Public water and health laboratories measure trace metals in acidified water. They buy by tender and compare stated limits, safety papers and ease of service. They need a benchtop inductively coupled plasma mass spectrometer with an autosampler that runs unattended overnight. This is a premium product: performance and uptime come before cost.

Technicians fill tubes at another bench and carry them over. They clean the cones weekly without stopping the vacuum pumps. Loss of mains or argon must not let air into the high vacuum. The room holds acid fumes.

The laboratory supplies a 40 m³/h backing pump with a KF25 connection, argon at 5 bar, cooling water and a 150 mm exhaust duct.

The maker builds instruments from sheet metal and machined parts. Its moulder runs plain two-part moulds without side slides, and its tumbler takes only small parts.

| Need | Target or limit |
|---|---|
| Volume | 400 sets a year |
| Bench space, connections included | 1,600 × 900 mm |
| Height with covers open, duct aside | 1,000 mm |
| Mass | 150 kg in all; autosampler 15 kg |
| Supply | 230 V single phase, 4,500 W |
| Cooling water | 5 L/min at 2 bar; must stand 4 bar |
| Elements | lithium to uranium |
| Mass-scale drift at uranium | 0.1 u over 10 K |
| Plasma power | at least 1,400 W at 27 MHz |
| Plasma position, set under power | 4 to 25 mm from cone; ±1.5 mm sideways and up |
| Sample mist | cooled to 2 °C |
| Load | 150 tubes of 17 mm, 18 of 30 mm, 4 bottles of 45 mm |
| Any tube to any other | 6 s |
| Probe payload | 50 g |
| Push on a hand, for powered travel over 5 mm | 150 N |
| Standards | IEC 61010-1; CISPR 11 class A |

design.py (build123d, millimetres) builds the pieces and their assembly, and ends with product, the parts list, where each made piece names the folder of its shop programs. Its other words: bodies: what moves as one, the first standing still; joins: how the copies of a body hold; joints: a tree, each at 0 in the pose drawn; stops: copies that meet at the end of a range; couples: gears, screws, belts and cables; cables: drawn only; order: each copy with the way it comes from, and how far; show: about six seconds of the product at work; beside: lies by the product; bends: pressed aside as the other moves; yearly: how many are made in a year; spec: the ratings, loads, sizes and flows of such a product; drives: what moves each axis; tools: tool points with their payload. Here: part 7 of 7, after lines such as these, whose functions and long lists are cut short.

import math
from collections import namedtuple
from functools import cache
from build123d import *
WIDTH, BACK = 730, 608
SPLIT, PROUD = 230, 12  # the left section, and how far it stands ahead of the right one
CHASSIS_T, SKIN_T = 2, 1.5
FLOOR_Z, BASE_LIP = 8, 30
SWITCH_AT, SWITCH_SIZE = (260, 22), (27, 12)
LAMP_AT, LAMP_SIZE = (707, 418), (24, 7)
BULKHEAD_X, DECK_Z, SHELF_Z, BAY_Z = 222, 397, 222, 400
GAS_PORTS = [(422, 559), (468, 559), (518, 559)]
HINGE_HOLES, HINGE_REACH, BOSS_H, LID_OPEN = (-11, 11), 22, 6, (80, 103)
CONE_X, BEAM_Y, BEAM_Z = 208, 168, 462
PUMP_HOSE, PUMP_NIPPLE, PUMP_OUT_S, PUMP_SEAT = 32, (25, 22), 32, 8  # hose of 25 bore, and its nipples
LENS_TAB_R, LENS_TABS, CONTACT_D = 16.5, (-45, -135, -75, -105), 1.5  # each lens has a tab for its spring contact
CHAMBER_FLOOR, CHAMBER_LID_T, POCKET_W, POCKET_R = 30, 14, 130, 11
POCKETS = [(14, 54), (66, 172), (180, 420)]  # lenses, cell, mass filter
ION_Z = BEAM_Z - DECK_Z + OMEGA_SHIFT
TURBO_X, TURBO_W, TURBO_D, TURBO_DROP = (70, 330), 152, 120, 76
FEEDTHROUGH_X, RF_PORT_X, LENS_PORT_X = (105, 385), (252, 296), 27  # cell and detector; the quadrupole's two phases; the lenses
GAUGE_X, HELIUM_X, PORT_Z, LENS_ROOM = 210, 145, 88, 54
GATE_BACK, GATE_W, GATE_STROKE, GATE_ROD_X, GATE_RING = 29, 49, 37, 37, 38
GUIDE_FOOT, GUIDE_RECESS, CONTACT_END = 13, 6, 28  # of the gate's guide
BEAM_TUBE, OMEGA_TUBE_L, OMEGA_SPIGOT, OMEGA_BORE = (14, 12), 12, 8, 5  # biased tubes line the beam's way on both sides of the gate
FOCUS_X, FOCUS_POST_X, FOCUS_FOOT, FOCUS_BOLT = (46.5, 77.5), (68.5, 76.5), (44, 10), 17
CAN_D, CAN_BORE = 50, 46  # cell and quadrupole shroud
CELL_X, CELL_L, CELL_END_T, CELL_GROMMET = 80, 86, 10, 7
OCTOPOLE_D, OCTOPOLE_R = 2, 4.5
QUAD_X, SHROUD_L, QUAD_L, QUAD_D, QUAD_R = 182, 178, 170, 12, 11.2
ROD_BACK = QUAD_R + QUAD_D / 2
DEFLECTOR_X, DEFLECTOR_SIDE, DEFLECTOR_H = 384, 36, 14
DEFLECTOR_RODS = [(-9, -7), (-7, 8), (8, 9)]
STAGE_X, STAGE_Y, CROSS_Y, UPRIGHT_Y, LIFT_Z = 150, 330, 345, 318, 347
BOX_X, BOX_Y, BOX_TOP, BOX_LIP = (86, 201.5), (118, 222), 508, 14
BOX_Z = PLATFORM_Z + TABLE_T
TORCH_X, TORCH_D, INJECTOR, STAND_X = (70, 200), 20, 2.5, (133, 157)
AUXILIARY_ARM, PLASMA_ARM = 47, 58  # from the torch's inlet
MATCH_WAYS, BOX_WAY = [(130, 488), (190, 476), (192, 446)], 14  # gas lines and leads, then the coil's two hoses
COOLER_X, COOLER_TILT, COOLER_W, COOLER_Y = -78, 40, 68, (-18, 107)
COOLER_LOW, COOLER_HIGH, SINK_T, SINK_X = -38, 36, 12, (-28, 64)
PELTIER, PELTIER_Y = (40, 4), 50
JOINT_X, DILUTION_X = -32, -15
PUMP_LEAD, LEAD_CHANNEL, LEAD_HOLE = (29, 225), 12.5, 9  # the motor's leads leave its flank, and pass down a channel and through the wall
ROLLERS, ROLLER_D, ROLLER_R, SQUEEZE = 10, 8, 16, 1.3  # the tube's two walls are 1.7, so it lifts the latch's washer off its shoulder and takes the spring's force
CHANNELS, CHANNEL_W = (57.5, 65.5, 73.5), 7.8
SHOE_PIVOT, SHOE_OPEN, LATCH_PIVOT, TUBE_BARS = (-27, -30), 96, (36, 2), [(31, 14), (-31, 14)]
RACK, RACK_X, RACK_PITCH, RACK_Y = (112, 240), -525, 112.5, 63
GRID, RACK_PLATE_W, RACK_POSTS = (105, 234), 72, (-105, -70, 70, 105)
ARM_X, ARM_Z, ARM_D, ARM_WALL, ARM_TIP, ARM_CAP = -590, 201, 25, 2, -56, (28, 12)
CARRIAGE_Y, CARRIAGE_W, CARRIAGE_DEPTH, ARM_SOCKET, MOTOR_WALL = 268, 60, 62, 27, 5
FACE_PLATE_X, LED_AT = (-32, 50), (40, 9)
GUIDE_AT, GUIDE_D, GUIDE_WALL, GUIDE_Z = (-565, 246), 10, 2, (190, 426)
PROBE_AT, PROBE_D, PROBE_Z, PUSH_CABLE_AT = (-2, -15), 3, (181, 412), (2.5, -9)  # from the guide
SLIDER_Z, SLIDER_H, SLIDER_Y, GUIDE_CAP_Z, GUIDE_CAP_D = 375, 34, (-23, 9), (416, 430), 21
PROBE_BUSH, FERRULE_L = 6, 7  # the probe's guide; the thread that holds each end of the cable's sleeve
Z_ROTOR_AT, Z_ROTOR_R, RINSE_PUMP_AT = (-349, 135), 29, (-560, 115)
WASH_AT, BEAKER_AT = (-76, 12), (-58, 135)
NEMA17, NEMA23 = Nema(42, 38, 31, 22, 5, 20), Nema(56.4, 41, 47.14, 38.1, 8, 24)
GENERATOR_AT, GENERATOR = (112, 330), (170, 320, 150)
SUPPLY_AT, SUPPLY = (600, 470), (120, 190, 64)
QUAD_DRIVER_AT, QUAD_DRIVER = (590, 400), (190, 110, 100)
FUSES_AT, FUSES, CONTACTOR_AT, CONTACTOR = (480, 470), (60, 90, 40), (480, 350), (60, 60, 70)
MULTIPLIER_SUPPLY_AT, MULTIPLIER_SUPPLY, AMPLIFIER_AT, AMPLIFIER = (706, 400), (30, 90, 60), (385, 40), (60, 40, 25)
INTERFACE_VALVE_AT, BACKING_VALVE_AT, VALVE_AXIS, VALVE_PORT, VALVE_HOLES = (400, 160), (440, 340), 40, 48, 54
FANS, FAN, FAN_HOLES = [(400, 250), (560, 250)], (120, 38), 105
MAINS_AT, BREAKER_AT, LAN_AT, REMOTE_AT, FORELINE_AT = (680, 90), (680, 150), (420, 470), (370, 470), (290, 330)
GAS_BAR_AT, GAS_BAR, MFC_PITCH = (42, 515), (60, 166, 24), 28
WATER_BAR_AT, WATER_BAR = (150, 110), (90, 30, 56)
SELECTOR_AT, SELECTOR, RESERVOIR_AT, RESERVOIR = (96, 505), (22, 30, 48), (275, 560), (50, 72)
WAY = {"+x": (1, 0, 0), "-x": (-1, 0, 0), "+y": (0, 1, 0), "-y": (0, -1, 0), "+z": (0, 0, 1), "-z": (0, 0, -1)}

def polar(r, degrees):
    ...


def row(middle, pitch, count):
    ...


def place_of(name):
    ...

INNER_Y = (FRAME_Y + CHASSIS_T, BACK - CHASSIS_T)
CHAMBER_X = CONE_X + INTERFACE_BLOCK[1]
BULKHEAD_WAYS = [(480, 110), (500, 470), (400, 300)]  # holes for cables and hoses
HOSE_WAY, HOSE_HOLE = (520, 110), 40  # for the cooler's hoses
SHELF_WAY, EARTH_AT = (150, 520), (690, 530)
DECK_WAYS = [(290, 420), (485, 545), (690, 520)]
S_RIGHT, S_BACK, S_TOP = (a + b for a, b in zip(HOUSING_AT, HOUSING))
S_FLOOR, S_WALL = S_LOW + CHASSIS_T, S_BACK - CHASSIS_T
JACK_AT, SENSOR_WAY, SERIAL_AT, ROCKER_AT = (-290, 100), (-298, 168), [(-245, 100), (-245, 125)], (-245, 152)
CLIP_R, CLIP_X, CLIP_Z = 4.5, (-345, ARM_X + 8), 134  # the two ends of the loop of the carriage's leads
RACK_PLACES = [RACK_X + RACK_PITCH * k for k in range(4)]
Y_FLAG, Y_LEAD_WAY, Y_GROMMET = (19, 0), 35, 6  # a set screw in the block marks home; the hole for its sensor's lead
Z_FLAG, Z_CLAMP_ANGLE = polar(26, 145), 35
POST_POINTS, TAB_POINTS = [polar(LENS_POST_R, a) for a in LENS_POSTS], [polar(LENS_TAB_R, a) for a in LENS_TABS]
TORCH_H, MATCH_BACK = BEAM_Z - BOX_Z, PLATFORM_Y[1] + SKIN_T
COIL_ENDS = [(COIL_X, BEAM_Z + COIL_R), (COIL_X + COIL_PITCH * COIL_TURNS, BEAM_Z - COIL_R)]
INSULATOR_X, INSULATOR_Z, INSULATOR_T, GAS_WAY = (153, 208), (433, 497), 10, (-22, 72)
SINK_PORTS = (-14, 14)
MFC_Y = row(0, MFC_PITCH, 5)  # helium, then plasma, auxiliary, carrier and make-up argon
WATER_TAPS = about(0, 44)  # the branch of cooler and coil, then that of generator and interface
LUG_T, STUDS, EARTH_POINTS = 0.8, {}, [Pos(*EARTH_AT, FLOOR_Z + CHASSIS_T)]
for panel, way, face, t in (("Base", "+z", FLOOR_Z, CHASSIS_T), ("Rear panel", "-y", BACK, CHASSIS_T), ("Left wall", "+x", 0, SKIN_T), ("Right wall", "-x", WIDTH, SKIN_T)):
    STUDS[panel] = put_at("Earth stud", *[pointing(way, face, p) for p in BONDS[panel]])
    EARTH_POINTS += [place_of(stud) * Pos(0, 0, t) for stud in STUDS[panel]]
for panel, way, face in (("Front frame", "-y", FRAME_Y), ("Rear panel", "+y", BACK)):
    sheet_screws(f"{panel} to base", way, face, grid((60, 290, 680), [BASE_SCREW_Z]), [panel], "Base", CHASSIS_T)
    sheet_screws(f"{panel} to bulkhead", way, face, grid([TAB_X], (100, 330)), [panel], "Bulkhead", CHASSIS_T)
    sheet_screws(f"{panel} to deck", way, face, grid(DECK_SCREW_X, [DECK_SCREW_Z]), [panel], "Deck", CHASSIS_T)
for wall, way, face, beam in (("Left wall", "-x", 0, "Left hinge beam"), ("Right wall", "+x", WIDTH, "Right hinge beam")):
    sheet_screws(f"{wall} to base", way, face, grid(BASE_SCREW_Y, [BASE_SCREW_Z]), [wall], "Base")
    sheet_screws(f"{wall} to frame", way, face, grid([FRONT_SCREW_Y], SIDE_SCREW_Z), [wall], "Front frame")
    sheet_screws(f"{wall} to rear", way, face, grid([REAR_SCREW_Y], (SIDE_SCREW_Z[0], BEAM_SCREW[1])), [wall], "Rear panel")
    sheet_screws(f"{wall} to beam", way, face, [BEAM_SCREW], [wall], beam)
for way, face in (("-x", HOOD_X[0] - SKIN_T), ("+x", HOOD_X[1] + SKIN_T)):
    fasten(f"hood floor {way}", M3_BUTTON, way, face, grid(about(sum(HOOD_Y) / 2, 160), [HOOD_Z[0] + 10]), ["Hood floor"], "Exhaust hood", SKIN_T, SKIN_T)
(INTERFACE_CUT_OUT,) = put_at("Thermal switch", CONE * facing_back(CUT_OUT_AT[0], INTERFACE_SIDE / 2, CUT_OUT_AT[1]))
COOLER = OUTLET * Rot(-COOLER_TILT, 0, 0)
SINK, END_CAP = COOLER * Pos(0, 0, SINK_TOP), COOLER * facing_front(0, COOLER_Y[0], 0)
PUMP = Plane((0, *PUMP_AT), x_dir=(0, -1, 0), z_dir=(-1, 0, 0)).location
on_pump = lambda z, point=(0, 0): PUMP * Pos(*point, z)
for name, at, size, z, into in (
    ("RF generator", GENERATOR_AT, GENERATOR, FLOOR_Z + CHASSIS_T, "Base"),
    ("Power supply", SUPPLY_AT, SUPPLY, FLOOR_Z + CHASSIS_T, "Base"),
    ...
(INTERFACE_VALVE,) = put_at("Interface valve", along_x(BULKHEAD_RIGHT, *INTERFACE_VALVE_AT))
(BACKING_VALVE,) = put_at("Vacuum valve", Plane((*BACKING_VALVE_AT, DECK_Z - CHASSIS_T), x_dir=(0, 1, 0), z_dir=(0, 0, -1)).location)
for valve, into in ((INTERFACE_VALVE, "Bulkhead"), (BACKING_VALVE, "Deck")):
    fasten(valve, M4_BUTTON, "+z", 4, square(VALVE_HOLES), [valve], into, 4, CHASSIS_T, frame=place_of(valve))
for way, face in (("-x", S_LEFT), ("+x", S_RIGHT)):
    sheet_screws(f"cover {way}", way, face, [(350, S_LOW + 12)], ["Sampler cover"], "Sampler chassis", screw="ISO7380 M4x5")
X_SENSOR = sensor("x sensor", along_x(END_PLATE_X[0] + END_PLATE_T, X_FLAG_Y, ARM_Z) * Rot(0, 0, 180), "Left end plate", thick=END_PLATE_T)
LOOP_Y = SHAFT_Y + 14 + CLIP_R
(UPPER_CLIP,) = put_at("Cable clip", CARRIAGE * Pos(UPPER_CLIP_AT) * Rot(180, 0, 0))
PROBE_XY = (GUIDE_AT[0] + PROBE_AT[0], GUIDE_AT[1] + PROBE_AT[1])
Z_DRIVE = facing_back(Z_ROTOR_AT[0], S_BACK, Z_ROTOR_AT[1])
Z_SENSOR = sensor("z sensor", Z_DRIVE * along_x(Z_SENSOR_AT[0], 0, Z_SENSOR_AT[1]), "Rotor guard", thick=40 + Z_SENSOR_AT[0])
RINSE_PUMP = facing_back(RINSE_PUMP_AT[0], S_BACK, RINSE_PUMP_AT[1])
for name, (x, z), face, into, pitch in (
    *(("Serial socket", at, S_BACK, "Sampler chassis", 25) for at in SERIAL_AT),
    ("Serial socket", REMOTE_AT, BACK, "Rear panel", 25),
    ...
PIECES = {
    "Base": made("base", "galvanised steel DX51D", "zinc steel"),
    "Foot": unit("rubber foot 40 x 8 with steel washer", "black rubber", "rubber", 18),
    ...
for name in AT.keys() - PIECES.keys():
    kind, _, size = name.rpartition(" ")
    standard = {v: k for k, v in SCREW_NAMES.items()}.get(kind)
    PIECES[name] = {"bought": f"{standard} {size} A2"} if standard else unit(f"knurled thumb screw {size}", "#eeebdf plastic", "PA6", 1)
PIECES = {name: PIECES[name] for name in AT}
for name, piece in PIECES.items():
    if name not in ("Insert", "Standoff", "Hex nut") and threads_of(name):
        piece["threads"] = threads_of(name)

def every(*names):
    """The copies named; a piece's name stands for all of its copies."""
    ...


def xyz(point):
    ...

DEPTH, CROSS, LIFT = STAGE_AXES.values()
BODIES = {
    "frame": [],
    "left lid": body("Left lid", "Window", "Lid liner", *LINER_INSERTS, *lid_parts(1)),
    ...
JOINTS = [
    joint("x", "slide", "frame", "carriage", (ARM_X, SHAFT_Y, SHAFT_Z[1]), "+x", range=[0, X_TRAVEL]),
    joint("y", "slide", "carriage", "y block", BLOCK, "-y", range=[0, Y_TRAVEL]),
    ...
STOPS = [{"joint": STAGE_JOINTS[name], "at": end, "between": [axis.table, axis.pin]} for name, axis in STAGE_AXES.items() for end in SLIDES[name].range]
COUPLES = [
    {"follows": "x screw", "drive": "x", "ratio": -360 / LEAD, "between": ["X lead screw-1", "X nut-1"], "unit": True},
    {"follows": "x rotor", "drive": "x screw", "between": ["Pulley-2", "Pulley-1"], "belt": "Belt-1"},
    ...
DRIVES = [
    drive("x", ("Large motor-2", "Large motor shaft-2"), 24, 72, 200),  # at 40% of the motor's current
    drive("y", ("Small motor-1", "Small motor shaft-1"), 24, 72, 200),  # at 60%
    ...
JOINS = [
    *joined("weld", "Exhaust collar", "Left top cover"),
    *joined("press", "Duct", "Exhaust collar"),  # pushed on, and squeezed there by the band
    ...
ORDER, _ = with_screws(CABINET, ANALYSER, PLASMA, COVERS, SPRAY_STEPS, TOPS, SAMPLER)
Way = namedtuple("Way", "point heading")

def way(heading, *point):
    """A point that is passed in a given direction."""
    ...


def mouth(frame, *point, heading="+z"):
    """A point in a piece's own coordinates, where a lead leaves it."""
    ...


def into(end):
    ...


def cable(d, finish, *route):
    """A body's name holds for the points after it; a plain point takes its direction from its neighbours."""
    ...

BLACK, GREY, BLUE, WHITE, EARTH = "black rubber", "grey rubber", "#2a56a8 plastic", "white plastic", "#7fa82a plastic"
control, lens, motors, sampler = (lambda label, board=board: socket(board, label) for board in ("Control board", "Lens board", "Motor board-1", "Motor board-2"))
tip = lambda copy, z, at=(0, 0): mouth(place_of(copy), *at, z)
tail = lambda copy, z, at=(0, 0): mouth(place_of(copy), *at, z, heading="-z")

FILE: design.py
lug = lambda k: tip(f"Earth lug-{k}", LUG_T, (9, 0))
sensor_lead = lambda copy: mouth(place_of(copy), 4, 0, 3.5, heading="+x")
motor_lead = lambda copy, size, side="+y": mouth(place_of(copy), *(Vector(WAY[side]) * size.side / 2 + Vector(0, 0, 8 - size.length)), heading=side)
supply = lambda x, y: way("+z", SUPPLY_AT[0] + x, SUPPLY_AT[1] + y, FLOOR_Z + CHASSIS_T + SUPPLY[2])
fuse = lambda x, y: way("+z", FUSES_AT[0] + x, FUSES_AT[1] + y, FLOOR_Z + CHASSIS_T + FUSES[2])
contactor = lambda x, y: way("+z", CONTACTOR_AT[0] + x, CONTACTOR_AT[1] + y, FLOOR_Z + CHASSIS_T + CONTACTOR[2])
solenoid = lambda valve: mouth(place_of(valve), 0, -80, VALVE_AXIS, heading="-y")
valve_in, valve_out = (lambda valve: mouth(place_of(valve), 0, VALVE_PORT, VALVE_AXIS, heading="+y")), (lambda valve: mouth(place_of(valve), VALVE_PORT, 0, VALVE_AXIS, heading="+x"))
amplifier = lambda x: mouth(place_of("Detector amplifier"), x, AMPLIFIER[1] / 2, 14, heading="+y")
high_volts = lambda y: tip("Multiplier supply", MULTIPLIER_SUPPLY[2], (0, y))
generator = lambda x, z: way("+y", GENERATOR_AT[0] + x, GENERATOR_AT[1] + GENERATOR[1] / 2, z)
driver = lambda y, z: way("-x", QUAD_DRIVER_AT[0] - QUAD_DRIVER[0] / 2, y, z)
low_way, high_way, middle_way = ((lambda heading, y=0, z=0, at=at: way(heading, BULKHEAD_X + 1, at[0] + y, at[1] + z)) for at in BULKHEAD_WAYS)
deck_slot, deck_hole, deck_corner = ((lambda heading, x=0, y=0, at=at: way(heading, at[0] + x, at[1] + y, DECK_Z - 1)) for at in DECK_WAYS)
shelf_way = lambda heading, x=0, y=0: way(heading, SHELF_WAY[0] + x, SHELF_WAY[1] + y, SHELF_Z - 1)
BREAKER_FACE = BACK - 52
match_way = lambda k, x=0, z=0: [way("-y", MATCH_WAYS[k][0] + x, MATCH_BACK + y, MATCH_WAYS[k][1] + z) for y in (4, -4)]
box_way = lambda x, z: way("-y", STAGE_X + GAS_WAY[0] + x, BOX_Y[1], BOX_Z + GAS_WAY[1] + z)
SLEEVE_MOUTH, HOSE_SLEEVE = mouth(SINK, 0, COOLER_Y[1] + 50, -SINK_T / 2, heading="+y"), [(-46, 296, 220), (-30, 340, 122), (-72, 450, 108)]

# Rails of the analyser:
#   230 V 30 A: cord, two-pole breaker (the mains switch), then the RF generator (14 A) and the fused supply (3 A)
#   Earth: the cord's core to a stud of its own in the base; straps from two more studs to the rear panel and both walls
#   24 V 25 A to the fuse block: turbo pump (10 A fuse) and control board (7.5 A); through the contactor, quadrupole driver (7.5 A), motor board (5 A) and lens board (1 A)
#   Each board makes its own 5 V; the control board fuses its leads again: the Peltier module at 4 A, the thin ones in two groups at 2 A
#   Motor board: two bridges a motor (2 A) for the three stage motors and the sample pump; three inputs for the home sensors
#   Control board: switches for the gate, interface and backing valves, gas selector, Peltier module, fans and lamp; inputs for gauges, thermistor, flow controllers, argon switch, the gate's reed switch and the detector amplifier
#   Stop circuit: the plinth switch and both lid switches in series hold a relay; when it drops, the contactor cuts all four motors and every high voltage, and gate and interface valve shut
#   Argon switch: after that relay, it feeds the gate's and the interface's valve and the plasma circuit, so all three drop before the argon is spent
#   Plasma circuit: through the torch box's cover switch, the exhaust switch, the coil's flow switch and the thermal cut-outs of hood and interface to the generator's enable
#   RF: coax to the socket in the matching cover; back from the cone by the contact ring, the bulkhead, the bay's floor and the two return strips to the platform
#   Remote lead: the sampler reports its arm at home before the stage draws back past -18, and stays there until the stage has returned
#   Lens board: 200 V modules for the four lenses, the cell's entrance with the focus tube, its exit, the mass filter's entrance and the deflector's shields; it feeds and sets the multiplier supply
#   Multiplier supply: 3 kV on SHV leads to the multiplier, whose divider also feeds the deflector's rods
#   Detector amplifier: beside the feedthrough; the anode's negative pulses leave it as TTL, the analogue stage's current as 0 to 5 V, for a 100 MHz counter and a 24-bit converter on the control board
#   Quadrupole driver: two phases each for octopole and quadrupole, on alternate rods; each quadrupole phase has its own cable and feedthrough
# Rail of the sampler:
#   24 V 3.3 A from its own adapter, by the jack and the rocker switch, which is its stop, to its motor board: X, Y and Z motors, rinse pump, three home sensors and the lamp
#   Sense resistors on this board, which is marked as the sampler's, cap X at 0.8 A and Y at 1.2 A, so that neither can push a hand with 150 N
MAINS = [
    cable(13, BLACK, (MAINS_AT[0], BACK + 70, MAINS_AT[1]), way("-y", MAINS_AT[0], BACK - 20, MAINS_AT[1])),
    *[cable(4, colour, way("-y", MAINS_AT[0] + x, BACK - 20, MAINS_AT[1]), (MAINS_AT[0] + x, 548, 94), (MAINS_AT[0] + 2 * x, 528, 118), way("+y", MAINS_AT[0] + 3 * x, BREAKER_FACE, 138)) for x, colour in ((-3, "#6b4226 plastic"), (3, BLUE))],
    cable(4, EARTH, way("-y", MAINS_AT[0], BACK - 20, MAINS_AT[1] - 4), (MAINS_AT[0] + 6, 552, 66), into(lug(1))),
    cable(3, EARTH, lug(2), (60, 548, 50), into(lug(5))),
    cable(3, EARTH, lug(3), (704, 510, 56), into(lug(6))),
    cable(3, EARTH, lug(3), (700, 500, 44), (668, 580, 50), into(lug(4))),
    cable(7, BLACK, way("-y", BREAKER_AT[0] + 8, BREAKER_FACE, 162), (660, 520, 150), into(supply(40, 50))),
    cable(9, BLACK, way("-y", BREAKER_AT[0] - 8, BREAKER_FACE, 162), (610, 516, 160), (400, 512, 120), low_way("-x", 32, 0), (186, 518, 84), (150, 534, 50), (120, 524, 40), into(generator(0, 40))),
]
LOW_VOLTAGE = [
    cable(9, BLACK, supply(-40, 0), (528, 470, 112), into(fuse(18, 0))),
    cable(7, BLACK, fuse(18, -32), (540, 410, 150), (590, 330, 200), into(way("+y", 580, BEAM_Y + 40, 245))),
    cable(6, BLACK, fuse(-18, 16), (400, 430, 250), deck_slot("+z", 16, -24), (328, 394, 452), into(control("supply"))),
    cable(8, BLACK, fuse(-10, -28), (470, 408, 112), into(contactor(-10, 20))),
    cable(6, BLACK, contactor(18, -18), (600, 440, 240), deck_corner("+z", 0, -8), (694, 490, 470), into(way("+y", 660, QUAD_DRIVER_AT[1] + QUAD_DRIVER[1] / 2, 480))),
    cable(4, BLACK, contactor(0, -18), (496, 480, 240), deck_hole("+z", 8, -6), (508, 520, 446), into(lens("supply"))),
    cable(5, BLACK, contactor(-18, -18), (472, 490, 240), deck_hole("+z", -8, -6), (440, 526, 462), (380, 512, 456), into(motors("supply"))),
    cable(3, BLACK, control("interlock"), (380, 380, 446), (326, 372, 440), deck_slot("-z", 18, -44), (360, 372, 200), into(contactor(-24, 2))),
    cable(3, BLACK, control("valve"), (366, 376, 436), (322, 366, 430), deck_slot("-z", 16, -54), (320, 348, 360), into(solenoid(BACKING_VALVE))),
    cable(3, BLACK, control("valve"), (364, 384, 446), (318, 380, 436), deck_slot("-z", 8, -42), (312, 384, 200), (304, 394, 62), into(solenoid(INTERFACE_VALVE))),
    cable(3, BLACK, control("interlock"), (390, 440, 480), (300, 500, 486), high_way("-x", 14, 14), (170, 530, 510), (124, 536, 538), into(tip("Exhaust switch", 26, (-8, 0)))),
    cable(3, BLACK, tip("Exhaust switch", 26, (0, 8)), (180, 530, 546), way("-y", 214, 484, 534), way("-y", 214, 330, 531), (214, 290, 531), (214, 268, 532), into(mouth(place_of("Thermal switch"), 0, -8, 7, heading="-y"))),
    cable(2, BLACK, mouth(place_of("Thermal switch"), 0, 8, 7, heading="+y"), (213, 270, 560), (213, 286, 532), (214, 380, 516), (180, 430, 500), "torch", *match_way(0, 0, 3.4), box_way(0, 3.4), (122, 207, 498), into(mouth(place_of("Cover switch"), 6.5, 5, 8, heading="+x"))),
    cable(2.5, BLACK, control("interlock"), (396, 384, 490), (330, 330, 520), (270, 290, 524), (247, 240, 526), into(mouth(place_of(INTERFACE_CUT_OUT), -8, 0, 7, heading="-x"))),
    cable(2.5, BLACK, control("interlock"), (390, 420, 452), (330, 444, 446), deck_slot("-z", 8, 36), (300, 454, 230), (286, 474, 122), low_way("-x", 14, 12), (200, 530, 112), (186, 560, 150), (150, 562, 158), way("-z", WATER_BAR_AT[0] + WATER_TAPS[0], 562, WATER_BAR_AT[1] + 22.5)),
    cable(2.5, GREY, control("gauges"), (430, 384, 470), (340, 352, 456), into(tip("Gate cylinder", 72, (0, -12)))),
    cable(3, BLACK, control("gas"), (336, 496, 460), high_way("-x", 4, -12), (128, 498, 400), (122, 494, 290), way("-x", SELECTOR_AT[0] + SELECTOR[0] / 2, SELECTOR_AT[1], SHELF_Z + 30)),
    cable(3, BLACK, control("gas"), (336, 502, 456), high_way("-x", 12, -12), (196, 560, 400), (132, 566, 262), into(tip("Argon switch", 32))),
    cable(4, GREY, motors("link"), (430, 540, 452), (376, 562, 470), into(tail("Serial socket-3", -12))),
    cable(5, GREY, tip("Serial socket-3", 8), (366, 664, 420), (320, 670, 60), (220, 670, 3), (-120, 640, 3), (-230, 480, 40), into(tip("Serial socket-2", 8))),
    *[cable(3, BLACK, way("-y", x, INNER_Y[1] - FAN[1], z), (x, 548, z + 30), deck_hole("+z", dx, 10), (440, 520, 476 + dx), (370, 484, 456), into(control("fans"))) for (x, z), dx in zip(FANS, (-4, 4))],
    cable(4, GREY, control("bus"), (490, 482, 440), (560, 490, 450), (636, 497, 442), into(lens("bus"))),
    cable(4, GREY, control("bus"), (455, 490, 448), (395, 506, 448), into(motors("serial"))),
    cable(4, GREY, control("bus"), (464, 456, 446), (468, 424, 450), into(driver(410, 450))),
    cable(5, BLUE, control("network"), (440, 506, 466), (424, 548, 472), way("+y", LAN_AT[0], BACK - 26, LAN_AT[1])),
    cable(4, GREY, control("turbo"), (380, 470, 470), (320, 466, 446), deck_slot("-z", 18, 44), (400, 330, 250), into(way("+y", 520, BEAM_Y + 40, 245))),
    cable(4, GREY, control("generator"), (370, 484, 484), (316, 482, 456), deck_slot("-z", 12, 56), (312, 478, 200), (296, 500, 126), low_way("-x", 26, 14), (198, 520, 134), into(generator(68, 142))),
    cable(6, GREY, control("gas"), (340, 490, 470), high_way("-x", 0, 8), (110, 500, 440), into(tip("Flow controller-3", 108, (9, 0)))),
    *[cable(3, GREY, tip(f"Flow controller-{k}", 108, (9, 0)), (GAS_BAR_AT[0] + 9, GAS_BAR_AT[1] + y + MFC_PITCH / 2, 369), into(tip(f"Flow controller-{k + 1}", 108, (9, 0)))) for k, y in enumerate(MFC_Y[:-1], 1)],
    cable(4, BLACK, control("valve"), (380, 376, 452), (324, 362, 468), into(tip("Gate cylinder", 72))),
    cable(4, GREY, control("gauges"), (456, 391, 452), (467, 378, 482), into(tip("Penning gauge", 90))),
    cable(4, GREY, control("gauges"), (420, 410, 470), (330, 440, 470), deck_slot("-z", 20, 24), (340, 470, 368), (404, 520, 352), (412, 560, 334), into(tip("Pirani gauge", 70))),
    cable(3, BLACK, control("interlock"), (430, 372, 432), (520, 326, 404), (690, 300, 402), (712, 240, 402), (710, 80, 412), (660, 52, 440), (520, 56, 443), into(mouth(place_of("Lid switch-2"), 4, 6, 7, heading="+y"))),
    cable(3, BLACK, mouth(place_of("Lid switch-2"), -4, 6, 7, heading="+y"), (450, 55, 443), way("-x", SPLIT, 38, 443), (150, 55, 443), into(mouth(place_of("Lid switch-1"), 0, 6, 7, heading="+y"))),
    cable(3, BLACK, way("+y", SWITCH_AT[0], 13, SWITCH_AT[1]), way("+y", SWITCH_AT[0], 34, SWITCH_AT[1]), (268, 200, 24), (284, 340, 200), deck_slot("+z", 8, -56), (340, 374, 446), (396, 388, 440), into(control("interlock"))),
    cable(2.5, BLACK, way("+y", LAMP_AT[0], 10, LAMP_AT[1]), way("+y", LAMP_AT[0], 34, LAMP_AT[1]), (718, 100, 403), (718, 250, 401), (690, 310, 403), (520, 334, 405), (446, 374, 432), into(control("lamp"))),
    *[cable(d, BLACK, control("cooler"), (350, 402, 470 + up), (310, 412, 450 + up), deck_slot("-z", 20 - up, -4), (306 - up, 460, 170), low_way("-x", 25, up - 12), (170, 512, 72 + up), (60, 520, 96 + up), way("-x", 0, HOSE_WAY[0] + up, HOSE_WAY[1] - 5), *HOSE_SLEEVE[::-1], "torch", into(SLEEVE_MOUTH), *map(into, ends)) for d, up, ends in ((3, 0, [mouth(SINK, 0, y, 2, heading="+y") for y in (COOLER_Y[1], PELTIER_Y + PELTIER[0] / 2)]), (2.5, 3, [tip("Thermistor", z) for z in (24, 15)]))],
]
to_stage = lambda label, k: (motors(label), (motors(label).point.X - 24, motors(label).point.Y - 10, 440 + 5 * k), (312, 488, 436 + 3 * k), deck_slot("-z", 2 - 4 * (k % 3), 62 - 5 * (k // 3)), (268, 452, 322), middle_way("-x", 26, 12 - 4 * k))
STAGE_LEADS = [
    cable(4, GREY, *to_stage("motor 1", 0), (150, 444, 250), (60, 416, 234), (12, 366, 232), (7, 262, 232), (8, 226, 240), (24, 220, 252), into(motor_lead(DEPTH.motor, NEMA17, "-x"))),
    cable(4, GREY, *to_stage("motor 2", 1), (170, 470, 340), (90, 462, 350), "depth table", into(motor_lead(CROSS.motor, NEMA17))),
    cable(4, GREY, *to_stage("motor 3", 2), (170, 440, 366), (120, 416, 350), "cross table", into(motor_lead(LIFT.motor, NEMA17))),
    cable(3, GREY, *to_stage("motor 4", 3), (206, 404, 326), (211, 290, 352), (190, 150, 350), (60, 96, 347), *[mouth(PUMP, *polar(r, PUMP_LEAD[1]), z) for r, z in ((30, -4), (30, 1), (32.5, 6))], into(motor_lead("Large motor-1", NEMA23, "-x"))),
    cable(2.5, BLACK, *to_stage("sensor 1", 4), (211, 404, 262), (212, 380, 238), way("-x", 190, 372, 233), way("-x", 100, 372, 233), into(sensor_lead(DEPTH.sensor))),
    cable(2.5, BLACK, *to_stage("sensor 2", 5), (206, 410, 284), "depth table", (208, 384, 266), (202, 368, 260), (191, 369, 258), into(sensor_lead(CROSS.sensor))),
    cable(2.5, BLACK, *to_stage("sensor 3", 6), (208, 392, 322), "cross table", (208, 340, 326), (202, 325, 328), (191, 322, 326), into(sensor_lead(LIFT.sensor))),
]
ION_Y, ION_AXIS = BEAM_Y, DECK_Z + ION_Z
CELL_WAY, RF_WAYS = CHAMBER_X + FEEDTHROUGH_X[0], [CHAMBER_X + x for x in RF_PORT_X]
STRAP_R = (ROD_BACK + CAN_BORE / 2) / 2


def on_ion(x, r, angle, inward=False):
    """A point about the axis of cell and quadrupole; 0 degrees is toward the rear."""
    point = Vector(x, ION_Y, ION_AXIS) + Vector(0, *polar(r, angle))
    return Way(point, Vector(0, *polar(-1, angle))) if inward else point


def strap(x, back, clear, angles):
    """It touches the rods of one phase, and arches over those between."""
    return [on_ion(x, back if a in angles else clear, a) for a in range(angles[0], angles[-1] + 1, 45)]


def to_contact(k, below):
    """Along the channel in the gate's guide, so far below the beam, to the barrel of a contact pin."""
    x, (u, v) = CHAMBER_X + POCKETS[0][0] + GUIDE_RECESS - 1, TAB_POINTS[k]
    under = [way("+y", x, ION_Y + u - 8, BEAM_Z - below)] if u > 0 else []
    return [(x + 2, ION_Y - 48, BEAM_Z + 12 - k), way("+y", x, ION_Y - 25, BEAM_Z - below), *under, (x, ION_Y + u - CONTACT_D / 2, BEAM_Z + v)]


to_electrode = lambda x, r, heading: [(CHAMBER_X + x - 4 * WAY[heading][0], ION_Y + 36, ION_AXIS + 8), way(heading, CHAMBER_X + x, ION_Y + r, ION_AXIS)]
shield_top = lambda k: mouth(place_of(f"Deflector shield-{k}"), 12, 58, 0.5, heading="+y")
ION_LEADS = [
    cable(5, BLACK, lens("lenses"), (520, 560, 470), (420, 420, 524), (350, 300, 528), (310, 220, 545), (288, 60, 540), (285, 36, 506), into(tip("Feedthrough-3", 22))),
    cable(4, BLACK, lens("cell"), (600, 550, 490), (450, 420, 516), (376, 330, 504), into(tip("Feedthrough-1", 22, (0, 4)))),
    cable(3, BLACK, lens("cell"), (646, 540, 500), (630, 400, 520), into(tip("Feedthrough-2", 22, (0, -4)))),
    cable(4, GREY, lens("detector"), (630, 506, 470), (700, 470, 492), into(high_volts(30))),
    *[cable(5, "#b0281e plastic", high_volts(y), (700, 360 + y, 496), (660, 318, 486 + z), into(tip("Feedthrough-2", 22, (-4, z)))) for y, z in ((-30, -2), (-14, 3))],
    *[cable(3, BLACK, amplifier(x), (643 + x, 270, 540), (641 + x / 2, 296, 510), into(tip("Feedthrough-2", 22, (4, z)))) for x, z in ((-6, 3), (6, -2))],  # anode and analogue stage, coaxial
    cable(4, BLACK, control("counter"), (476, 356, 446), (510, 328, 470), (590, 312, 516), (619, 270, 540), into(amplifier(-22))),
    *[cable(8, BLACK, way("-y", x, QUAD_DRIVER_AT[1] - QUAD_DRIVER[1] / 2, DECK_Z + PORT_Z), into(tip(f"RF feedthrough-{k}", 40))) for k, x in enumerate(RF_WAYS, 1)],
    cable(5, BLACK, driver(380, 488), (420, 368, 500), (370, 320, 490), into(tip("Feedthrough-1", 22, (0, -3)))),
    *[cable(0.6, WHITE, tail("Feedthrough-3", -14, (0, 3 - 2 * k)), *to_contact(k, below)) for k, below in enumerate((19.4, 11.7, 18, 15.9))],
    cable(0.8, WHITE, tail("Feedthrough-1", -14, (3, 4)), (CELL_WAY - 14, ION_Y + 50, ION_AXIS + 18), *to_electrode(CELL_X - 1, 17, "+x")),
    cable(0.8, WHITE, tail("Feedthrough-1", -14, (3, 4)), (CELL_WAY - 22, ION_Y + 54, ION_AXIS + 12), *[way("-y", CHAMBER_X + FOCUS_POST_X[0] - 1, ION_Y + r, ION_AXIS) for r in (26, BEAM_TUBE[0] / 2)]),
    cable(0.8, WHITE, tail("Feedthrough-1", -14, (-3, 4)), (CELL_WAY + 50, ION_Y + 48, ION_AXIS + 26), *to_electrode(CELL_X + CELL_L + 1, 17, "-x")),
    cable(0.8, WHITE, tail("Feedthrough-1", -14, (0, -4)), (CELL_WAY + 50, ION_Y + 48, ION_AXIS + 4), way("-y", CHAMBER_X + QUAD_X - 11.2, ION_Y + 34, ION_AXIS - 4), way("-y", CHAMBER_X + QUAD_X - 11.2, ION_Y + 5.7, ION_AXIS - 4)),
    *[cable(0.8, WHITE, tail("Feedthrough-2", -14, (0, 5)), (CHAMBER_X + DEFLECTOR_X - 6 * k, ION_Y + 60, 502), (CHAMBER_X + DEFLECTOR_X - 6 * k, ION_Y + 26, 504), into(shield_top(k))) for k in (1, 2)],
    *[cable(0.8, WHITE, tail("Feedthrough-1", -14, (-3 * side, 0)), on_ion(CELL_WAY + 0.6 * side, CAN_D / 2 + 2, 0, True), on_ion(CELL_WAY + 0.6 * side, 18, 0, True), *strap(CELL_WAY + 3 * side, OCTOPOLE_R + OCTOPOLE_D / 2, 8.5, range(start, start + 271, 90))) for side, start in ((-1, 0), (1, 45))],
    *[cable(1.5, "copper", tail(f"RF feedthrough-{k}", -22), on_ion(x, CAN_D / 2, 0, True), *[on_ion(x, STRAP_R, a) for a in range(30, start, 30)], on_ion(x, ROD_BACK, start, True)) for k, x, start in zip((1, 2), RF_WAYS, (0, 90))],
    *[cable(1.5, "copper", *strap(x + aside, ROD_BACK, STRAP_R, (start, start + 180))) for x, aside, start in zip(RF_WAYS, (-12, 12), (0, 90))],
    *[cable(1.5, WHITE, tail("Feedthrough-2", -14, (u, 0)), (CHAMBER_X + FEEDTHROUGH_X[1] - u, ION_Y + 60, DECK_Z + PORT_Z)) for u in row(0, 3, 4)],
    *[cable(0.8, WHITE, tip("Multiplier", 66, (u, -12)), (CHAMBER_X + DEFLECTOR_X + u, ION_Y + 18, 502), into(tip(f"Deflector rod-{k}", 54))) for k, (u, _) in enumerate(DEFLECTOR_RODS, 1)],
    cable(10, BLACK, generator(40, 148), shelf_way("+z", 2, 12), (160, 480, 420), "torch", into(tip("Coax socket", 19))),
    cable(3, "copper", "torch", tail("Coax socket", -12), (156, 316, 486), way("-y", 146, 306, BOX_Z + 67)),
    cable(3, "copper", "torch", tip("Capacitor", 70), (148, 280, 495), (146, 256, 490), into(tip("Series capacitor", 60))),
    cable(3, "copper", "torch", mouth(place_of("Series capacitor"), 15, 0, 24.5, heading="+x"), (170, 248, 452), way("+z", COIL_ENDS[0][0], BOX_Y[1] + 27, COIL_ENDS[0][1] - 3)),
    cable(3, "copper", "torch", way("-z", COIL_ENDS[1][0], BOX_Y[1] + 16, COIL_ENDS[1][1] - 5.5), way("-z", 190, 252, BOX_Z)),  # the coil's return
    cable(2.5, "#b0281e plastic", generator(56, 148), shelf_way("+z", 12, 26), (164, 524, 396), (146, 470, 452), "torch", *match_way(0, 0, -3.2), box_way(0, -3.2), (150, 202, 484), way("-y", 168, BEAM_Y + TORCH_D / 2, BEAM_Z)),  # the igniter's spark
]
taps = lambda k: tip(f"Water nipple-{k}", 18)
hose_way = lambda heading, y: way(heading, 0, HOSE_WAY[0] + y, HOSE_WAY[1] + 3)
# Two branches share 5 L/min at 2 bar, and each has a flow switch: about 4 L/min through the generator, with its own, and the interface; 1 through the cooler's sink and the coil.
WATER_HOSES = [
    cable(8, BLUE, taps(6), into(generator(60, 96))),
    cable(8, BLUE, generator(38, 110), (152, 546, 160), shelf_way("+z", 4, 34), (176, 512, 410), high_way("+x", -12, -10), (250, 452, 446), (234, 380, 426), (235, 300, 428), into(taps(1))),
    cable(8, BLUE, taps(8), (172, 528, 156), shelf_way("+z", 22, 16), (176, 536, 440), high_way("+x", 16, 10), (260, 478, 492), (240, 300, 496), into(taps(2))),
    cable(8, BLUE, taps(5), (90, HOSE_WAY[0] - 2.5, 100), hose_way("-x", -4.5)),
    cable(8, BLUE, hose_way("+x", 4.5), (90, 532, 140), shelf_way("+z", -20, 20), (150, 490, 390), "torch", *match_way(2), into(tip("Coil union-2", 32))),
    cable(8, BLUE, tip("Flow switch", 42), (130, 506, 156), shelf_way("+z", -14, -6), (166, 480, 440), "torch", *match_way(1), into(tip("Coil union-1", 32))),
    cable(20, BLACK, "torch", SLEEVE_MOUTH, "frame", *HOSE_SLEEVE, way("+x", -2, *HOSE_WAY)),  # a sleeve round the cooler's two hoses and two leads
    *[cable(8, BLACK, "torch", taps(k), mouth(SINK, x / 3, COOLER_Y[1] + 50, -SINK_T / 2, heading="+y")) for k, x in zip((3, 4), SINK_PORTS)],
]
gas_out = lambda k: tip(f"Flow controller-{k}", 108, (-9, 0))
elbow_in, elbow_out = (lambda k: tail(f"Gas elbow-{k}", -10)), (lambda k: mouth(place_of(f"Gas elbow-{k}"), 0, 15, 11, heading="+y"))
torch_arm = lambda z: mouth(place_of("Torch"), 0, 28, z, heading="+y")
selector = lambda y: tip("Gas selector", SELECTOR[2] + 10, (0, y))
reservoir = lambda x: tip("Reservoir", RESERVOIR[1] + 10, (x, 0))
GAS_LINES = [
    # The interface valve is shut whenever the plasma is off or a lid is open, so the cones come off while the turbo pump runs.
    cable(PUMP_HOSE, "clear", tip("Vacuum nipple", 36), way((0.3, 1, -0.2), 250, 320, 458), deck_slot((0.12, 0.28, -1), -10, -22), into(valve_in(INTERFACE_VALVE))),
    cable(PUMP_HOSE, "clear", valve_out(INTERFACE_VALVE), (278, 534, 196), into(mouth(place_of("Foreline port"), 0, -VALVE_PORT, -40, heading="-y"))),
    cable(15, "clear", way("+y", CHAMBER_X + TURBO_X[1] + 46, BEAM_Y + 92, DECK_Z - TURBO_DROP), (600, 324, 340), into(valve_in(BACKING_VALVE))),
    cable(15, "clear", valve_out(BACKING_VALVE), (365, 452, 338), into(tail("Foreline port", -92))),
    cable(3, "stainless steel", elbow_in(4), (92, 560, 290), (84, 476, 290), into(mouth(place_of("Flow controller-1"), 19, 0, 30, heading="+x"))),
    cable(3, "stainless steel", gas_out(1), (110, 470, 456), high_way("+x", -28, 4), (330, 380, 520), (398, 306, 494), into(tip("Gas fitting-1", 14))),
    cable(3, "stainless steel", tail("Gas fitting-1", -6), way("-y", CHAMBER_X + HELIUM_X, ION_Y + POCKET_W / 2 - 2, DECK_Z + PORT_Z), way("-y", CHAMBER_X + HELIUM_X, ION_Y + CAN_D / 2, ION_AXIS)),
    cable(3, WHITE, tip("Gas fitting-2", 14), (114, 580, 262), (150, 562, 420), high_way("+x", 30, -6), (244, 540, 496), into(reservoir(-12))),
    cable(3, WHITE, reservoir(12), (288, 530, 512), (288, 380, 492), into(tip("Gate cylinder", 72, (0, 12)))),
    *[cable(3, WHITE, gas_out(k), (90, 440, 484 + x), "torch", *match_way(0, x), box_way(x, 0), into(torch_arm(arm))) for k, x, arm in ((2, 2.8, PLASMA_ARM), (3, -2.8, AUXILIARY_ARM))],
    # The selector sends the fifth controller's argon to the end cap as make-up gas or, with current, to the connecting tube as dilution gas.
    cable(3, WHITE, gas_out(5), (62, 548, 392), (94, 512, 340), into(selector(0))),
    *[cable(3, WHITE, *start, (14, GAS_PORTS[k][0] + 4, 500), (17, GAS_PORTS[k][0], 545), into(elbow_in(k + 1))) for k, start in enumerate(([gas_out(4)], [selector(-10), (80, 486, 400)], [selector(10), (84, 524, 410)]))],
    cable(3, WHITE, "torch", mouth(END_CAP, 0, 34, 46, heading="+y"), (-100, 172, 602), (-85, 215, 653), "frame", (-54, 290, 645), (-24, 396, 612), into(elbow_out(1))),
    cable(3, WHITE, "torch", tip("Tube fitting-1", 14), (-58, 112, 540), (-62, 200, 582), "frame", (-30, 380, 604), (-13, 450, 600), into(elbow_out(2))),
    cable(3, WHITE, "torch", mouth(place_of("Connecting tube"), DILUTION_X - JOINT_X, 0, 26), (-32, 182, 555), (-30, 240, 606), "frame", (-16, 490, 606), into(elbow_out(3))),
]


def pump_tube(channel):
    """From the front bar round the rollers to the rear one."""
    z, r = CHANNELS[channel], ROLLER_R + ROLLER_D / 2 + 1.3
    bars = [mouth(PUMP, u - math.copysign(4.2, u), v, z, heading=heading) for (u, v), heading in zip(TUBE_BARS, ("-y", "+y"))]
    return [bars[0], *[on_pump(z, polar(r, a)).position for a in range(-10, -171, -40)], bars[1]]


SLEEVE = ["y block", (-572, 237, 467), (-617, 240, 493), (-662, 246, 463), (-651, 262, 419), (-600, 300, 371), "frame", (-548, 420, 342), (-462, 440, 312), (-400, 400, 290)]
beside_sleeve = [item if isinstance(item, str) else (item[0], item[1] + 2.2, item[2]) for item in SLEEVE]
guide_top, guard_mouth = way("+z", GUIDE_AT[0] + PUSH_CABLE_AT[0], GUIDE_AT[1] + PUSH_CABLE_AT[1], GUIDE_CAP_Z[1]), tip("Sleeve gland", 12)
wound = [(Z_DRIVE * Pos(*polar(Z_ROTOR_R, a), 7)).position for a in range(0, Z_CLAMP_ANGLE - 361, -25)]
rinse_port = lambda u, z: mouth(RINSE_PUMP, u, -34, z, heading="-y")
SAMPLE_LINES = [
    cable(3, WHITE, "y block", tip("Sleeve ferrule", -FERRULE_L), guide_top, *SLEEVE, into(guard_mouth), tail("Sleeve gland", -18)),  # the sleeve, fast at both ends
    cable(1.6, "#d9c9a3 plastic", "probe", way("+z", *tuple(guide_top.point)[:2], SLIDER_Z + SLIDER_H - 14), "y block", guide_top, *SLEEVE, into(guard_mouth), *wound[:-1], "z rotor", wound[-1]),
    cable(1.2, "clear", "probe", way("+z", *PROBE_XY, PROBE_Z[1]), (PROBE_XY[0], PROBE_XY[1] - 1, 436), *beside_sleeve, (-330, 390, 240), (-130, 396, 200), (-88, 360, 204), (-84, 200, 250), (-100, 40, 360), (-78, 36, 404), pump_tube(2)[0]),
    *[cable(d, "clear", *pump_tube(channel)) for d, channel in ((2.7, 2), (3, 0))],  # two-stop tubes with walls of 0.85, which the shut shoes close
    cable(1.2, "clear", pump_tube(2)[-1], (-80, 90, 430), (-92, 66, 510), into(tip("Nebulizer", 66))),
    cable(2, "clear", "torch", mouth(COOLER, 0, COOLER_Y[1] + 12, -12, heading="+y"), (-52, 268, 330), "frame", (-36, 150, 300), (-34, 40, 306), (-40, 14, 360), (-50, 22, 402), pump_tube(0)[0]),
    cable(2, "clear", pump_tube(0)[-1], (-56, 112, 410), (-52, 130, 380), (-54, 134, 220), way("-z", *BEAKER_AT, 40)),
    *[cable(4, WHITE, tip(f"Tube fitting-{k}", 14), (-664 + 8 * k, 256, 58), (-670 + 6 * k, 360, 44), (-610, 404, 36), into(rinse_port(u, z))) for k, u, z in ((2, 14, 26), (3, -14, 12))],
    *[cable(4, WHITE, rinse_port(u, z), (-566 - u, 404 + z, 30), (-640, 420 + z, 2), (-720, 400 + z, 2)) for u, z in ((-14, 26), (14, 12))],  # from the rinse supply and to waste, which stand elsewhere
]


def to_carriage(aside, up):
    """Through the clip on the floor, round the loop that rolls with the carriage, and through the clip behind it.

    The loop runs in a plastic chain."""
    y, low = LOOP_Y + aside, S_FLOOR + CLIP_R
    fold, r = CLIP_X[1] - 5, (CLIP_Z - low) / 2
    floor = [(-390, 330, 80), (CLIP_X[0] + 20, 328, 74), way("-x", CLIP_X[0] + 4, y, low + up), way("-x", fold, y, low + up), way("+z", fold - r + up, y, low + r)]
    return [*floor, "carriage", way("+x", fold, y, CLIP_Z - up), way("+x", CLIP_X[1] + 4, y, CLIP_Z - up)]


past_motor = lambda z: [(ARM_X + 25, 313, 146), (ARM_X + 26, 323, 163), (ARM_X + 26, 336, 173), (ARM_X + 29, 337, z - 8), (ARM_X + 36, 326, z)]
upper_clip = [mouth(place_of(UPPER_CLIP), x, 0, CLIP_R, heading="-x") for x in (4, -4)]

SAMPLER_LEADS = [
    cable(3, BLACK, tail("Power jack", -13), (-280, 340, 124), into(tail("Sampler switch", -14, (5, 0)))),
    cable(3, BLACK, tail("Sampler switch", -14, (-5, 0)), (-256, 338, 124), (-330, 324, 84), (-480, 330, 76), into(sampler("supply"))),
    cable(4, GREY, tail("Serial socket-1", -12), (-300, 320, 92), (-460, 326, 84), into(sampler("serial"))),
    cable(4, GREY, tail("Serial socket-2", -12), (-290, 322, 104), (-396, 326, 92), into(sampler("link"))),
    cable(4, GREY, sampler("motor 1"), (-470, 322, 140), (-340, 318, 104), (-220, 334, 96), into(tail("Large motor-2", -NEMA23.length, (12, 0)))),
    cable(4, GREY, sampler("motor 3"), (-430, 334, 150), into(motor_lead("Small motor-2", NEMA17, "+x"))),
    cable(3, BLACK, sampler("motor 4"), (-450, 330, 128), (-540, 320, 116), into(tail("Rinse pump", -36))),
    cable(2.5, BLACK, sampler("sensor 1"), (-500, 328, 78), (-608, 328, 100), (-623, 328, 160), (-623.5, 320, 200), (-623.5, 294, 215), (-623.5, 277, 210), into(sensor_lead(X_SENSOR))),
    cable(2.5, BLACK, sampler("sensor 3"), (-420, 330, 100), (-312, 326, 104), (-300, 346, 160), way("+y", *SENSOR_WAY[:1], S_BACK, SENSOR_WAY[1]), (-306, 389, 164), into(sensor_lead(Z_SENSOR))),
    cable(3, BLACK, sampler("motor 2"), (-460, 324, 130), *to_carriage(-1.6, -0.6), (ARM_X + 22, 316, 152), *upper_clip, (ARM_X - 6, 342, 167), into(motor_lead("Small motor-1", NEMA17, "-y"))),
    cable(1.5, BLACK, sampler("sensor 2"), (-440, 330, 78), *to_carriage(0, 2.2), *past_motor(201), (ARM_X + Y_LEAD_WAY, 300, ARM_Z), way("-y", ARM_X + Y_LEAD_WAY, CARRIAGE_Y - 2, ARM_Z), way("-x", ARM_X + Y_LEAD_WAY - 4.5, CARRIAGE_Y - 6.5, ARM_Z), way("-x", ARM_X + Y_FLAG[0] + 3.5, CARRIAGE_Y - 6.5, ARM_Z)),
    cable(2.5, BLACK, sampler("sensor 2"), (-444, 334, 74), *to_carriage(1.6, -0.6), *past_motor(207), (ARM_X + LED_AT[0], 300, ARM_Z + LED_AT[1]), into(tail("Power lamp", -5))),
]
CABLES = [*MAINS, *LOW_VOLTAGE, *STAGE_LEADS, *ION_LEADS, *WATER_HOSES, *GAS_LINES, *SAMPLE_LINES, *SAMPLER_LEADS]

VIAL = (RACK_PLACES[2] - PROBE_XY[0], PROBE_XY[1] - RACK_Y - GRID[1] / 24)
all_three = lambda name, angle: {f"{name} {k}": angle for k in (1, 2, 3)}
product = {
    "name": "ICP mass spectrometer with autosampler",
    "yearly": 400,
    "pieces": PIECES,
    "bodies": BODIES,
    "joins": JOINS,
    "joints": JOINTS,
    "stops": STOPS,
    "couples": COUPLES,
    "bends": [[strip, "Bay floor-1"] for strip in every("Return strip")],
    "drives": DRIVES,
    "tools": [
        {"on": "Probe-1", "at": xyz(place_of("Probe")), "payload_kg": 0.05},
        {"on": "Torch-1", "at": [TORCH_X[1], BEAM_Y, BEAM_Z], "payload_kg": 0.1},
    ],
    "beside": every("Wash bottle", "Beaker"),
    "cables": CABLES,
    "order": ORDER,
    "show": [
        {"move": {"torch depth": -40, **all_three("latch", 60)}, "seconds": 0.7},
        {"move": {"left lid": LID_OPEN[0], **all_three("shoe", SHOE_OPEN + 1)}, "seconds": 0.7},
        {"move": {"left lid": 0, **all_three("latch", 0)}, "seconds": 0.7},
        {"move": {"torch depth": 2, "torch across": 2, "torch up": 2, **all_three("shoe", SHOE_OPEN)}, "seconds": 0.7},
        {"move": {"x": VIAL[0], "y": VIAL[1], "torch depth": 0, "torch across": 0, "torch up": 0}, "seconds": 1.4},
        {"move": {"z": 145, "pump rotor": 180}, "seconds": 1.2},
        {"move": {"z": 0, "pump rotor": 360}, "seconds": 1.2},
        {"move": {"x": 0, "y": 0, "pump rotor": 540}, "seconds": 1.4},
        {"move": {"z": 100, "rinse rotor": 360, "gate": GATE_STROKE}, "seconds": 1},
    ],
    "spec": {
        "grams": 125500,  # analyser about 115 kg, sampler about 10.5 kg
        "volts": 230,
        "watts": 4500,
        "flows": [{"of": "water", "bar": 4, "in": xyz(tip(f"Water nipple-{k}", 15).point), "out": xyz(tip(f"Water nipple-{k + 1}", 15).point), "bore": 3} for k in (1, 3)],
    },
}
